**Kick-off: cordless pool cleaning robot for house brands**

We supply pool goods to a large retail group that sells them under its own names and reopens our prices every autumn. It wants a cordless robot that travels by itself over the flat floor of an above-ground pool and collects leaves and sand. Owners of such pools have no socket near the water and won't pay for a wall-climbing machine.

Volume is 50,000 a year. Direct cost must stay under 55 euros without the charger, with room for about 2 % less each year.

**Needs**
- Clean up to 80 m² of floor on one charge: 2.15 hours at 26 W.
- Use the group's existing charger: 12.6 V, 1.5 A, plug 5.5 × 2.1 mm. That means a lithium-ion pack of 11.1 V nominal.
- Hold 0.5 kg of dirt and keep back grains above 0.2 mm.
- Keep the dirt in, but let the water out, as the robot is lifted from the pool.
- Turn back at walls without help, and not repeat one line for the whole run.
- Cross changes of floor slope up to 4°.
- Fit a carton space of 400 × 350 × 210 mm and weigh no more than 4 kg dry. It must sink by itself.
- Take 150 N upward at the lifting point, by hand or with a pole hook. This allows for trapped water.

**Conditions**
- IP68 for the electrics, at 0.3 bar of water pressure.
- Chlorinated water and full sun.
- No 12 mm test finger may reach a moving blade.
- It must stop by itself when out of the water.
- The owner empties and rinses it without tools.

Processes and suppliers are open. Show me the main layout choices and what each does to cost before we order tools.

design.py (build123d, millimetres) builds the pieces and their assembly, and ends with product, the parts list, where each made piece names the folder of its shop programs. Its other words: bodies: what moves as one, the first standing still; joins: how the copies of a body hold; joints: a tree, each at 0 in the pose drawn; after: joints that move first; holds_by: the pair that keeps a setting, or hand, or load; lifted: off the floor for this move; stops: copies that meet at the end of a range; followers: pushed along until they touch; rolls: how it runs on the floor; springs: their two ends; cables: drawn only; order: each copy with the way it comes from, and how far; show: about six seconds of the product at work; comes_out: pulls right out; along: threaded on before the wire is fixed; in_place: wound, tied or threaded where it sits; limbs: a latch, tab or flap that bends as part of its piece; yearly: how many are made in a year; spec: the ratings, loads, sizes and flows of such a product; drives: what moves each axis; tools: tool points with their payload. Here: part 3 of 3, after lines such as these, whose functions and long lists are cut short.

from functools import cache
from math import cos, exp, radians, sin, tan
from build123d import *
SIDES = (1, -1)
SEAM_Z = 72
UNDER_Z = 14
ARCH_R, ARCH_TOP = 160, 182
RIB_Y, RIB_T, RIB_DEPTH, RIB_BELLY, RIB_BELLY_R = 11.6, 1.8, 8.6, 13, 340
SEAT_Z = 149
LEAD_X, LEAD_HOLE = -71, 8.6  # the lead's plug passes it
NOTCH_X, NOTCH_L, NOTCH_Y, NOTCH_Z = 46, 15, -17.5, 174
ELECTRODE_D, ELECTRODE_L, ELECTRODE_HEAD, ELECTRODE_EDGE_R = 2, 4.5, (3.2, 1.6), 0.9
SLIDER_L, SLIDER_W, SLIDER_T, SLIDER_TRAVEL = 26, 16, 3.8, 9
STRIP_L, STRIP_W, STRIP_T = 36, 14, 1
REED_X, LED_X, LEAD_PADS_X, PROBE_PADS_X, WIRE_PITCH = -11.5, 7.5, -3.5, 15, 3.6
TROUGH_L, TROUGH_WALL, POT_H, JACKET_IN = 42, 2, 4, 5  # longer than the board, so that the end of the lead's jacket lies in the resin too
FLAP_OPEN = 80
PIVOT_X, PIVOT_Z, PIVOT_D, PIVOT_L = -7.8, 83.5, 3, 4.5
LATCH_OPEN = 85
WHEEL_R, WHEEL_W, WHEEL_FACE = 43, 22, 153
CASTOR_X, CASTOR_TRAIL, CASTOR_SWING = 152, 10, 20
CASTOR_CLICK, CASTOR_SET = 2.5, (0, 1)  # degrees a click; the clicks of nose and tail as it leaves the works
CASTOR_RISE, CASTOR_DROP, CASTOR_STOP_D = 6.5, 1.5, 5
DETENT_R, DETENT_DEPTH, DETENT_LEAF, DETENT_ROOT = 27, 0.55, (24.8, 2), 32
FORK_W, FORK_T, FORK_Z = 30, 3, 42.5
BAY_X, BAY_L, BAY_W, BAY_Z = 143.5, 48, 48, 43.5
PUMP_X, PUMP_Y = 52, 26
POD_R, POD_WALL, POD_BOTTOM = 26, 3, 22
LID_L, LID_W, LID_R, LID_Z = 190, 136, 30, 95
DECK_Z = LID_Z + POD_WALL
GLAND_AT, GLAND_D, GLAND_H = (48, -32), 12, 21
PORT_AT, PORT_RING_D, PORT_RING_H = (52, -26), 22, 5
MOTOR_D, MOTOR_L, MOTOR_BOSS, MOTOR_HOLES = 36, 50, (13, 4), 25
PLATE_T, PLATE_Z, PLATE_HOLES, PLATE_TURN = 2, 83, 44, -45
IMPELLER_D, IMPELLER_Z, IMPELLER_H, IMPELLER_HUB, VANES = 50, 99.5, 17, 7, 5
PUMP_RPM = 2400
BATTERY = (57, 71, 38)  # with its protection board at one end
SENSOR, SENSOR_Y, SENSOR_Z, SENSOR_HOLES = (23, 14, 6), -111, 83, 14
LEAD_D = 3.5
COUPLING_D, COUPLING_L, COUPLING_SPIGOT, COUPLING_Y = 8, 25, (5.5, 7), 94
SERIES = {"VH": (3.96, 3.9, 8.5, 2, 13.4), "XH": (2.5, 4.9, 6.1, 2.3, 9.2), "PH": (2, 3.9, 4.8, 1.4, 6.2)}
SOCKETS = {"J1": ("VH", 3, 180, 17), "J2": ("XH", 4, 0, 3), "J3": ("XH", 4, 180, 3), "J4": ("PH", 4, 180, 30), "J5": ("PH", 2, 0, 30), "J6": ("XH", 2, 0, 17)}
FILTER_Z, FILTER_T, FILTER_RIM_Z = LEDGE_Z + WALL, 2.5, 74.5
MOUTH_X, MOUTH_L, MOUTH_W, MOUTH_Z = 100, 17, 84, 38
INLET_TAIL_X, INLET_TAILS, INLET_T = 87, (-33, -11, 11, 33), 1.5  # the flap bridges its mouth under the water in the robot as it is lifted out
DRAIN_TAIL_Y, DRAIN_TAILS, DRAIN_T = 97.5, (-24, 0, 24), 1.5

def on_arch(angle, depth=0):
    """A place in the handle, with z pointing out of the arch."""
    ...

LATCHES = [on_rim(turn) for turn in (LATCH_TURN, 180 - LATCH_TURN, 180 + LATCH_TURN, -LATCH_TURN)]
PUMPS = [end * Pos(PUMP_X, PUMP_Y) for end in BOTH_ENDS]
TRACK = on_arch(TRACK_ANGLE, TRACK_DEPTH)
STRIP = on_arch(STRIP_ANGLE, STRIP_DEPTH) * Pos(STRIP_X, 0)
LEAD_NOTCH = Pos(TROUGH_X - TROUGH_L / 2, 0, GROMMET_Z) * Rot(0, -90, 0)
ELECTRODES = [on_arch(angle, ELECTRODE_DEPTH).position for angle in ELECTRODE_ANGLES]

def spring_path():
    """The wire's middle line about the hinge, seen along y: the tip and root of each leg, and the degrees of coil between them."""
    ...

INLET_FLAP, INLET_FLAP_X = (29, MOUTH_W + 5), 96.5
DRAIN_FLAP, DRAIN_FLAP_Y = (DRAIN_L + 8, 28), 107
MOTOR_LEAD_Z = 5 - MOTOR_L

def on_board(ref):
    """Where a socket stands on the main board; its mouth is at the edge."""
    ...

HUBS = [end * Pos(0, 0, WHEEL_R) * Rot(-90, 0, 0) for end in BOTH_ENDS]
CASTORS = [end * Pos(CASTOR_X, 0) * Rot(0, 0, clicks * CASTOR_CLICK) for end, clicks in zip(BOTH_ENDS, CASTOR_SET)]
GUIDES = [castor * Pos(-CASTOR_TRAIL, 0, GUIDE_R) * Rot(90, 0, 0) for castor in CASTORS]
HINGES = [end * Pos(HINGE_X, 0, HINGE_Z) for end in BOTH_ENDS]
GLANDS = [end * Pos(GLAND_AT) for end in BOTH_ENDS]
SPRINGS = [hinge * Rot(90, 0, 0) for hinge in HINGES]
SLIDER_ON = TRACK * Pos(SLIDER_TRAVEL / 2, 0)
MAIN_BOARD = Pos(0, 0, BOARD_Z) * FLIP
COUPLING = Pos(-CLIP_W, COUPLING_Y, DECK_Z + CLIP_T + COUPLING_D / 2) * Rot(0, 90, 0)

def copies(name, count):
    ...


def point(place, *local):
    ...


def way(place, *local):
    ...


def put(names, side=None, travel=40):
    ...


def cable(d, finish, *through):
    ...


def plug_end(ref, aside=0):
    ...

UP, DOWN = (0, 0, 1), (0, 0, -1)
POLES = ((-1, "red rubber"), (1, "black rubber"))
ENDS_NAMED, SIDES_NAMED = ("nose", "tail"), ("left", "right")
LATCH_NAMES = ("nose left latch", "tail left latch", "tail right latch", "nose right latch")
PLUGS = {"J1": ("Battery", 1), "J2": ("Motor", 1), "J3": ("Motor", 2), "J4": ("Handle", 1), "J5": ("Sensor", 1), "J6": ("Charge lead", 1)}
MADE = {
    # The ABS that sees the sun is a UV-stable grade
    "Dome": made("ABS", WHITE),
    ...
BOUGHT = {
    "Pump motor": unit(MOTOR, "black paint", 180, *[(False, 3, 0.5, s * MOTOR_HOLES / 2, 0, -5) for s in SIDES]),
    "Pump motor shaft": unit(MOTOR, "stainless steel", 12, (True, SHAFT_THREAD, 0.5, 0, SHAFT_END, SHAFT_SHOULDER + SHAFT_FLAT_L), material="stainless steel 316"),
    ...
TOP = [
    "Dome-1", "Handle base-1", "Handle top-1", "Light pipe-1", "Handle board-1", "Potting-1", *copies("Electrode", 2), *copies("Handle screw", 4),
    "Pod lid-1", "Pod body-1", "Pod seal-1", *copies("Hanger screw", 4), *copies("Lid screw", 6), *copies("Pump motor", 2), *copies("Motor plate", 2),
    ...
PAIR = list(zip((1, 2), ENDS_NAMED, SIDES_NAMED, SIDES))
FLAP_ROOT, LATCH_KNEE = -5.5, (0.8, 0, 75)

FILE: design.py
SPRING_TIPS = [tuple(tip) for tip in spring_path()[0]]
SWINGS = [[s * CASTOR_SWING - clicks * CASTOR_CLICK for s in (-1, 1)] for clicks in CASTOR_SET]
LEAF_ROOT = tuple(Vector(DETENT_LEAF[0], 0, FORK_Z).rotate(Axis.Z, 180 - DETENT_ROOT + 5))
OPEN = {name: LATCH_OPEN for name in LATCH_NAMES}

product = {
    "name": "Cordless pool cleaning robot",
    "yearly": 50000,
    "pieces": {**{name: {"folder": name.lower().replace(" ", "_"), **more} for name, more in MADE.items()}, **BOUGHT},
    "bodies": {
        "tray": ["Tray-1"],
        "top": TOP,
        "filter": ["Filter frame-1", "Filter mesh-1"],
        "slider": ["Slider-1", "Friction ring-1", "Magnet carrier-1", "Switch magnet-1", "Slider screw-1"],
        **{name: [f"Latch-{k + 1}"] for k, name in enumerate(LATCH_NAMES)},
        **{f"{end} impeller": [f"{name}-{k}" for name in ("Pump motor shaft", "Impeller shim", "Impeller", "Impeller washer", "Impeller nut")] for k, end, _, _ in PAIR},
        **{f"{end} flap": [f"Outlet flap-{k}", f"Flap pin-{k}"] for k, end, _, _ in PAIR},
        **{f"{end} castor": [f"{name}-{k}" for name in ("Castor fork", "Kingpin washer", "Kingpin screw")] for k, end, _, _ in PAIR},
        **{f"{end} guide pin": [f"Guide pin-{k}", f"Guide clip-{k}"] for k, end, _, _ in PAIR},
        **{f"{end} guide wheel": [f"Guide wheel-{k}"] for k, end, _, _ in PAIR},
        # Both wheels carry magnets, as the top goes on either way round
        **{f"{side} wheel": [f"Wheel-{k}", f"Tyre-{k}", f"Wheel magnet-{2 * k - 1}", f"Wheel magnet-{2 * k}"] for k, _, side, _ in PAIR},
    },
    "joins": [
        ["Filter frame-1", "Filter mesh-1", "overmould"],
        ["Light pipe-1", "Handle base-1", "glue"],
        ["Battery pad-1", "Pod body-1", "glue"],
        *[[latch, "Dome-1", "snap"] for latch in copies("Latch", 4)],
        ["Switch magnet-1", "Magnet carrier-1", "glue"],
        ["Potting-1", "Handle base-1", "glue"],
        ["Potting-1", "Handle board-1", "glue"],
        ["Potting-1", "Lead grommet-1", "glue"],
        ["Collar gasket-1", "Pod body-1", "glue"],
        ["Pod seal-1", "Pod lid-1", "press"],  # stretched over the spigot
        *[[f"Wheel magnet-{k + 1}", f"Wheel-{k // 2 + 1}", "glue"] for k in range(4)],
        ["Desiccant bag-1", "Pod body-1", "glue"],
        ["Port cap-1", "Pod body-1", "press"],
        ["Lead plug-1", "Lead socket-1", "press"],
        ["Lead clip-1", "Lead socket-1", "clamp"],
        *[[f"{name} socket-{k}", "Main board-1", "solder"] for name, k in PLUGS.values()],
        *[[f"{name} plug-{k}", f"{name} socket-{k}", "press"] for name, k in PLUGS.values()],
        # The electrodes' glue also covers their spot-welded wires. The ballast covers are welded ultrasonically; their energy directors aren't drawn
        *[[f"{name}-{k}", other.format(k), kind] for k in (1, 2) for name, other, kind in (
            ("Electrode", "Handle base-1", "glue"), ("Tyre", "Wheel-{}", "overmould"),
            ("Flap pin", "Outlet flap-{}", "snap"), ("Shaft seal", "Pod lid-1", "press"), ("Ballast cover", "Tray-1", "weld"), ("Drain strainer", "Tray-1", "glue"),
            ("Inlet flap", "Tray-1", "snap"), ("Drain flap", "Tray-1", "snap"))],
    ],
    "joints": [
        {"name": "top", "type": "slide", "on": "tray", "moves": "top", "at": [0, 0, SEAM_Z], "axis": UP, "range": [0, 150], "after": OPEN, "comes_out": True, "holds_by": "hand"},
        {"name": "filter", "type": "slide", "on": "tray", "moves": "filter", "at": [0, 0, FILTER_Z], "axis": UP, "range": [0, 40], "after": {**OPEN, "top": 150}, "comes_out": True, "holds_by": "hand"},
        {"name": "switch", "type": "slide", "on": "top", "moves": "slider", "at": point(SLIDER_ON, 0, 0, 0), "axis": way(TRACK, 1, 0, 0), "range": [-SLIDER_TRAVEL, 0],
         "holds_by": ["Friction ring-1", "Handle top-1"]},
        # An open latch hangs free; a shut one is sprung behind the bead of the tray's ledge, and the load draws it tighter
        *[{"name": name, "type": "hinge", "on": "top", "moves": name, "at": point(place, PIVOT_X, 0, PIVOT_Z), "axis": way(place, 0, -1, 0), "range": [0, LATCH_OPEN], "holds_by": "hand"}
          for name, place in zip(LATCH_NAMES, LATCHES)],
        *[joint for k, end, side, s in PAIR for joint in (
            {"name": f"{end} pump", "type": "hinge", "on": "top", "moves": f"{end} impeller", "at": point(PUMPS[k - 1], 0, 0, IMPELLER_Z), "axis": UP},
            {"name": f"{end} flap", "type": "hinge", "on": "top", "moves": f"{end} flap", "at": point(HINGES[k - 1], 0, 0, 0), "axis": [0, -s, 0], "range": [0, FLAP_OPEN], "holds_by": "load"},
            {"name": f"{end} castor", "type": "hinge", "on": "tray", "moves": f"{end} castor", "at": point(CASTORS[k - 1], 0, 0, BAY_Z), "axis": UP, "range": SWINGS[k - 1],
             "holds_by": [f"Castor fork-{k}", "Tray-1"]},
            {"name": f"{end} float", "type": "turn-slide", "on": f"{end} castor", "moves": f"{end} guide pin", "at": point(GUIDES[k - 1], 0, 0, 0), "axis": UP, "about": way(GUIDES[k - 1], 0, 0, -s),
             "range": [-CASTOR_DROP, CASTOR_RISE], "holds_by": "load", "lifted": True},
            {"name": f"{end} guide wheel", "type": "hinge", "on": f"{end} guide pin", "moves": f"{end} guide wheel", "at": point(GUIDES[k - 1], 0, 0, 0), "axis": way(GUIDES[k - 1], 0, 0, -s)},
            {"name": f"{side} wheel", "type": "hinge", "on": "tray", "moves": f"{side} wheel", "at": point(HUBS[k - 1], 0, 0, WHEEL_FACE - WHEEL_W / 2), "axis": [0, 1, 0]},
        )],
    ],
    "stops": [
        *[{"joint": "switch", "at": at, "between": ["Slider-1", "Handle top-1"]} for at in (-SLIDER_TRAVEL, 0)],
        *[{"joint": f"{end} flap", "at": at, "between": [f"Outlet flap-{k}", f"Pump casing-{k}"]} for k, end, _, _ in PAIR for at in (0, FLAP_OPEN)],
        *[{"joint": f"{end} castor", "at": at, "between": [f"Castor fork-{k}", "Tray-1"]} for k, end, _, _ in PAIR for at in SWINGS[k - 1]],
        *[{"joint": f"{end} float.slide", "at": at, "between": [f"Guide pin-{k}", f"Castor fork-{k}"]} for k, end, _, _ in PAIR for at in (-CASTOR_DROP, CASTOR_RISE)],
    ],
    "springs": [{"copy": f"Flap spring-{k}", "from": ["top", point(SPRINGS[k - 1], *SPRING_TIPS[0])], "to": [f"{end} flap", point(SPRINGS[k - 1], *SPRING_TIPS[1])]} for k, end, _, _ in PAIR],
    "limbs": [
        *[{"name": f"{end} inlet", "of": f"Inlet flap-{k}", "box": [[FLAP_ROOT, -50, -1], [20, 50, 3]], "at": [s * (INLET_FLAP_X + FLAP_ROOT), 0, MOUTH_Z + INLET_T], "axis": [0, -s, 0], "range": [0, 55]}
          for k, end, _, s in PAIR],
        *[{"name": f"{side} drain", "of": f"Drain flap-{k}", "box": [[-40, FLAP_ROOT, -1], [40, 20, 3]], "at": [0, s * (DRAIN_FLAP_Y + FLAP_ROOT), UNDER_Z - DRAIN_T], "axis": [-s, 0, 0], "range": [0, 20]}
          for k, _, side, s in PAIR],
        *[{"name": f"{name} leg", "of": f"Latch-{k + 1}", "box": [[-8, -20, 45], [8, 20, LATCH_KNEE[2]]], "at": point(place, *LATCH_KNEE), "axis": way(place, 0, -1, 0), "range": [0, 10]}
          for k, (name, place) in enumerate(zip(LATCH_NAMES, LATCHES))],
        *[{"name": f"{end} detent", "of": f"Castor fork-{k}", "box": [[-30, -5, FORK_Z - FORK_T - 1], [LEAF_ROOT[0] + 1.2, LEAF_ROOT[1], FORK_Z + 1]], "at": point(CASTORS[k - 1], *LEAF_ROOT), "axis": UP, "range": [0, 4]}
          for k, end, _, _ in PAIR],
    ],
    # As a latch shuts or opens, its hook springs 0.7 under the bead of the tray's ledge; that takes 10 to 30 N.
    "followers": [{"joint": limb, "between": [limb, "Tray-1"], "toward": -1} for limb in (*[f"{name} leg" for name in LATCH_NAMES], *[f"{end} detent" for end in ENDS_NAMED])],
    "rolls": {"along": [1, 0, 0], "wheels": [wheel for k, end, side, _ in PAIR for wheel in ([f"{side} wheel", f"Tyre-{k}"], [f"{end} guide wheel", f"Guide wheel-{k}"])]},
    "drives": [{"joint": f"{end} pump", "by": [f"Pump motor-{k}", f"Pump motor shaft-{k}"], "rated": 0.075, "peak": 0.095, "speed": PUMP_RPM * 6} for k, end, _, _ in PAIR],
    "tools": [{"on": "Tray-1", "at": [MOUTH_X, 0, MOUTH_Z], "payload_kg": 0.5}],

    # Rails: 11.1 V from the battery at J1, 2.4 A running and 3 A at a motor's start, one motor at a time, through the 5 A fuse and the main switch transistor;
    # 5 V, 30 mA from the main board's regulator, which battery or charger feeds; 12.6 V, 1.5 A from the charge socket at J6, through a 2 A resettable fuse
    # and a switch that the controller closes only on less than 13 V and with the pack's thermistor, the third lead at J1, between 0 and 45 C.
    # Each motor has its driver inside and takes plus, minus, speed and tacho from J2 or J3, behind its own power switch and the shunt.
    # The handle's lead, through its coupling to J4, carries the reed switch that works the main switch, the light, the water electrodes and minus; the slider is the stop.
    # The wall sensor's lead at J5 goes to a counter input. There are no brakes, encoders or fans.
    "cables": [
        # The leads of battery and charge socket have a loop, so that the lid lifts far enough to unplug them.
        *[cable(2, finish, ((-BATTERY[0] / 2, 17 + 4 * s, 46), (-1, 0, 0)), ((-52, 17 + 4 * s, 44), (-1, 0, 0)), ((-67, 17 + 4 * s, 60), UP), ((-52, 17 + 4 * s, 76), (1, 0, 0.3)), plug_end("J1", 4 * s))
          for s, finish in (*POLES, (0, "white rubber"))],
        *[cable(3, "black rubber", ((s * PUMP_X, s * (PUMP_Y - MOTOR_D / 2), PLATE_Z + MOTOR_LEAD_Z), (0, -s, 0)), ((s * PUMP_X, -s * 3, 50), UP), ((s * 47, -s * 3, 67), UP), plug_end(ref))
          for s, ref in zip(SIDES, ("J2", "J3"))],
        *[cable(1.6, finish, ((PORT_AT[0] + 2.5 * s, PORT_AT[1], POD_BOTTOM + 18), UP), ((45 + 1.25 * s, -33, 53), (0, -1, 0.6)), ((55, -42 + 1.25 * s, 59), (1, 0, 0.3)),
                ((66 - 1.25 * s, -30, 65), (0, 1, 0.3)), ((54, -17 - 1.25 * s, 73), (-1, 0, 0.4)), plug_end("J6", 1.25 * s)) for s, finish in POLES],
        *[cable(0.9, "white rubber", (point(LEAD_NOTCH, 0.5, y / 6, -JACKET_IN), (1, 0, 0.3)), (point(STRIP, REED_X, 0.4 * y + 1.3 * y / abs(y), STRIP_T + 1), way(STRIP, 1, 0, 0)),
                (point(STRIP, LEAD_PADS_X, y, STRIP_T), way(STRIP, 1, 0, -1))) for y in (WIRE_PITCH * (k - 1.5) for k in range(4))],
        cable(LEAD_D, "black rubber", (point(LEAD_NOTCH, 0, 0, -JACKET_IN), (-1, 0, 0)), (point(LEAD_NOTCH, 0, 0, TROUGH_WALL + 1), (-1, 0, 0)), (point(on_arch(-18, 12.4), 0, 0, 0), way(on_arch(-18), -1, 0, 0)),
              ((-62, 0, 159.2), (-1, 0, -0.4)), ((LEAD_X, 0, SEAT_Z - 1), DOWN), ((-70, 15, 133), (0.1, 1, -0.1)), ((-68, 50, 126), (0, 1, -0.3)), ((-63, 80, 111), (0.4, 1, -0.5)),
              (point(COUPLING, 0, 0, -COUPLING_L), (1, 0, 0))),
        cable(LEAD_D, "black rubber", (point(COUPLING, 0, 0, COUPLING_L), (1, 0, 0)), ((28, 81, 107), (0, -1, 0.3)), ((13, 65, 114), (-1, -0.4, 0.3)), ((-34, 38, 132), (-0.9, -0.4, 0)),
              (point(GLANDS[1], 0, 0, DECK_Z + GLAND_H), DOWN), (point(GLANDS[1], 0, 0, LID_Z - 2), DOWN), plug_end("J4")),
        cable(LEAD_D, "black rubber", ((SENSOR[0] / 2, SENSOR_Y - 4, SENSOR_Z - 3), (1, 0, 0)), ((25, -110, 94), UP), ((27, -80, 117), (0.1, 1, 0.4)), ((41, -45, 132), (0.45, 0.9, 0)),
              (point(GLANDS[0], 0, 0, DECK_Z + GLAND_H), DOWN), (point(GLANDS[0], 0, 0, LID_Z - 2), DOWN), plug_end("J5")),
        *[cable(1, "white rubber", ((at.X, NOTCH_Y + ELECTRODE_L, at.Z), (0, 1, 0)), ((at.X, -RIB_Y + 1.5, at.Z), (0, 1, 0)), (point(on_arch(11, 9), 0, y, 0), way(on_arch(11), -1, 0, 0)),
                (point(STRIP, STRIP_L / 2 + 2, y, POT_H + 2.4), way(STRIP, -1, 0, 0)), (point(STRIP, PROBE_PADS_X, y, STRIP_T), way(STRIP, 0, 0, -1)))
          for at, y in zip(ELECTRODES, (-WIRE_PITCH / 2, WIRE_PITCH / 2))],
    ],
    "order": [
        *[{"group": f"{end} motor", "steps": [
            put([f"Pump motor-{k}", f"Pump motor shaft-{k}"]), put(f"Motor plate-{k}", UP), put([f"Motor screw-{2 * k - 1}", f"Motor screw-{2 * k}"], UP),
        ]} for k, end, _, _ in PAIR],
        {"group": "board", "steps": [put("Main board-1"), put([f"{name} socket-{k}" for name, k in PLUGS.values()], DOWN)]},
        {"group": "sump", "steps": [
            put("Pod body-1"), put("Socket seal-1", DOWN), put("Charge socket-1", DOWN), put("Socket nut-1", UP, 80),
            *[put(name, DOWN) for name in ("Port cap-1", "Tether washer-1", "Tether screw-1")], put("Collar gasket-1", DOWN, 80),
            put(["Battery pad-1", "Desiccant bag-1"], UP, 80), put("Battery-1", UP, 80), put("Battery strap-1", UP, 80), put(copies("Strap screw", 2), UP, 80),
        ]},
        {"group": "coupling", "steps": [put("Lead socket-1"), put("Lead clip-1", (1, 0, 0))]},
        # The two outside leads are drawn through their glands before their contacts go into the plugs. The leads of battery
        # and charge socket are plugged in as the sump is brought up
        {"group": "pod", "steps": [
            put("Pod lid-1"), put("Pod seal-1", DOWN), put(copies("Plate seal", 2), DOWN), put(copies("Cable gland", 2), UP), put(copies("Gland locknut", 2), DOWN),
            put("Wall sensor-1", DOWN), put(copies("Sensor screw", 2), DOWN), *[put(name, UP) for name in ("@coupling", "Clip washer-1", "Clip screw-1")],
            put("@board", DOWN), put(copies("Board screw", 4), DOWN),
            *[put(f"@{end} motor", DOWN, 60) for end in ENDS_NAMED], put(copies("Plate screw", 6), DOWN, 70),
            put(copies("Shaft seal", 2), UP),  # greased, over a fitting sleeve
            *[{"put": [f"{name} plug-{k}"], "path": [way(MAIN_BOARD * on_board(ref), SERIES[SOCKETS[ref][0]][4] - 1.2, 0, 0), [0, 0, -60]]} for ref, (name, k) in PLUGS.items()],
            put("@sump", DOWN, 80), put(copies("Lid screw", 6), UP),
            *[put(copies(name, count), UP) for name, count in (("Impeller shim", 2), ("Impeller", 2), ("Impeller washer", 2), ("Impeller nut", 2), ("Pump casing", 2), ("Casing screw", 6))],
            put(copies("Flap spring", 2), UP), put(copies("Flap pin", 2), (0, 1, 0), 90),
        ]},
        {"group": "carrier", "steps": [put("Magnet carrier-1"), put("Switch magnet-1", way(TRACK, *UP), 10)]},
        {"group": "grip", "steps": [
            put("Handle top-1"), put("Slider-1", way(TRACK, *UP), 20),
            *[put(name, way(TRACK, *DOWN)) for name in ("Friction ring-1", "@carrier", "Slider screw-1")],
        ]},
        {"group": "handle", "steps": [
            put("Handle base-1"), put("Light pipe-1", DOWN), put(copies("Electrode", 2), (0, -1, 0), 15), put("Handle board-1", UP), put("Lead grommet-1", UP),
            {"put": ["Potting-1"], "in_place": "poured"}, put("@grip", UP),
        ]},
        {"group": "top", "steps": [
            put("Dome-1"), put("@handle", UP), put(copies("Handle screw", 4), DOWN, 100), put("@pod", DOWN, 80), put(copies("Hanger screw", 4), DOWN, 120),
            {"put": ["Lead plug-1"], "path": [[-12, 0, 0], [0, 0, -90]]}, *[put(f"Outlet flap-{k}", (s, 0, 0), 60) for k, _, _, s in PAIR],
        ]},
        *[{"group": f"{end} castor", "steps": [put(f"Castor fork-{k}"), put(f"Guide wheel-{k}", DOWN), put(f"Guide pin-{k}", way(GUIDES[k - 1], *DOWN)), put(f"Guide clip-{k}", DOWN)]} for k, end, _, _ in PAIR],
        # Frame and tyres aren't put on but moulded on
        {"group": "filter", "steps": [put("Filter mesh-1"), put("Filter frame-1", UP)]},
        *[{"group": f"{side} wheel", "steps": [put(f"Wheel-{k}"), put(f"Tyre-{k}", (0, s, 0)), put([f"Wheel magnet-{2 * k - 1}", f"Wheel magnet-{2 * k}"], (0, -s, 0))]} for k, _, side, s in PAIR],
        put("Tray-1"),
        *[put(copies(name, 2), UP, 90) for name in ("Ballast", "Ballast cover", "Drain strainer", "Inlet flap")],
        put(copies("Drain flap", 2), DOWN), put(copies("Brush strip", 2), DOWN), put(copies("Brush screw", 4), DOWN),
        *[put(f"@{end} castor", DOWN, 60) for end in ENDS_NAMED], put(copies("Kingpin washer", 2), UP, 60), put(copies("Kingpin screw", 2), UP, 60),
        *[step for k, _, side, s in PAIR for step in (
            put(f"Stub axle-{k}", (0, s, 0), 50),
            *[{"put": [f"{name}-{k}"], "path": [[0, -s * 20, 0], [0, 0, 70]]} for name in ("Axle washer", "Axle nut")],
            *[put(name, (0, s, 0)) for name in (f"Thrust washer-{k}", f"@{side} wheel", f"Hub cap-{k}", f"Hub screw-{k}")],
        )],
        put("@filter", UP, 50), put("@top", UP, 100),
        *[put(f"Latch-{k + 1}", way(place, 1, 0, 0), 30) for k, place in enumerate(LATCHES)],
    ],
    "show": [
        {"move": {"switch": -SLIDER_TRAVEL, "nose castor": CASTOR_SWING / 2}, "seconds": 0.4},
        {"move": {"switch": 0, "nose castor": 0}, "light": True, "seconds": 0.4},
        {"move": {"tail pump": 720, "tail flap": FLAP_OPEN, "nose inlet": 45, "tail inlet": 45}, "seconds": 0.5},
        {"move": {"tail pump": 3600, "roll": 300}, "seconds": 1.6, "steady": True},
        {"move": {"tail flap": 0, "nose pump": 720, "nose flap": FLAP_OPEN}, "seconds": 0.6},
        {"move": {"nose pump": 3600, "roll": 0}, "seconds": 1.6, "steady": True},
        {"move": {"nose flap": 0, "nose inlet": 0, "tail inlet": 0}, "seconds": 0.4},
        {"move": OPEN, "seconds": 0.5},
        {"move": {"top": 150}, "seconds": 0.9},
    ],
    "spec": {
        "size": [352, 307, 182],
        "grams": 3400,
        "volts": 11.1,
        "watts": 26,
        "ip": 68,
        "run_hours": 2.15,
        "loads": [{"on": "Handle top-1", "newtons": 150, "way": UP, "at": [0, 0, ARCH_TOP]}, {"in": "Pod body-1", "bar": 0.3}],
        # Seam, hoods and latch windows have no gaskets: about a tenth of the water comes in by them.
        # The rest is followed from each mouth to the mesh, and from the mesh through each pump
        "flows": [flow for _, end, _, s in PAIR for flow in (
            {"of": "water", "bar": 0.05, "in": [s * MOUTH_X, 0, MOUTH_Z - 8], "out": [s * MOUTH_X, 60, FILTER_Z - 10], "open": {f"{end} inlet": 45}, "bore": 8},
            {"of": "water", "bar": 0.05, "in": [s * MOUTH_X, 60, FILTER_Z + 12], "out": [s * 125, 0, 110], "bore": 14},
        )],
    },
}
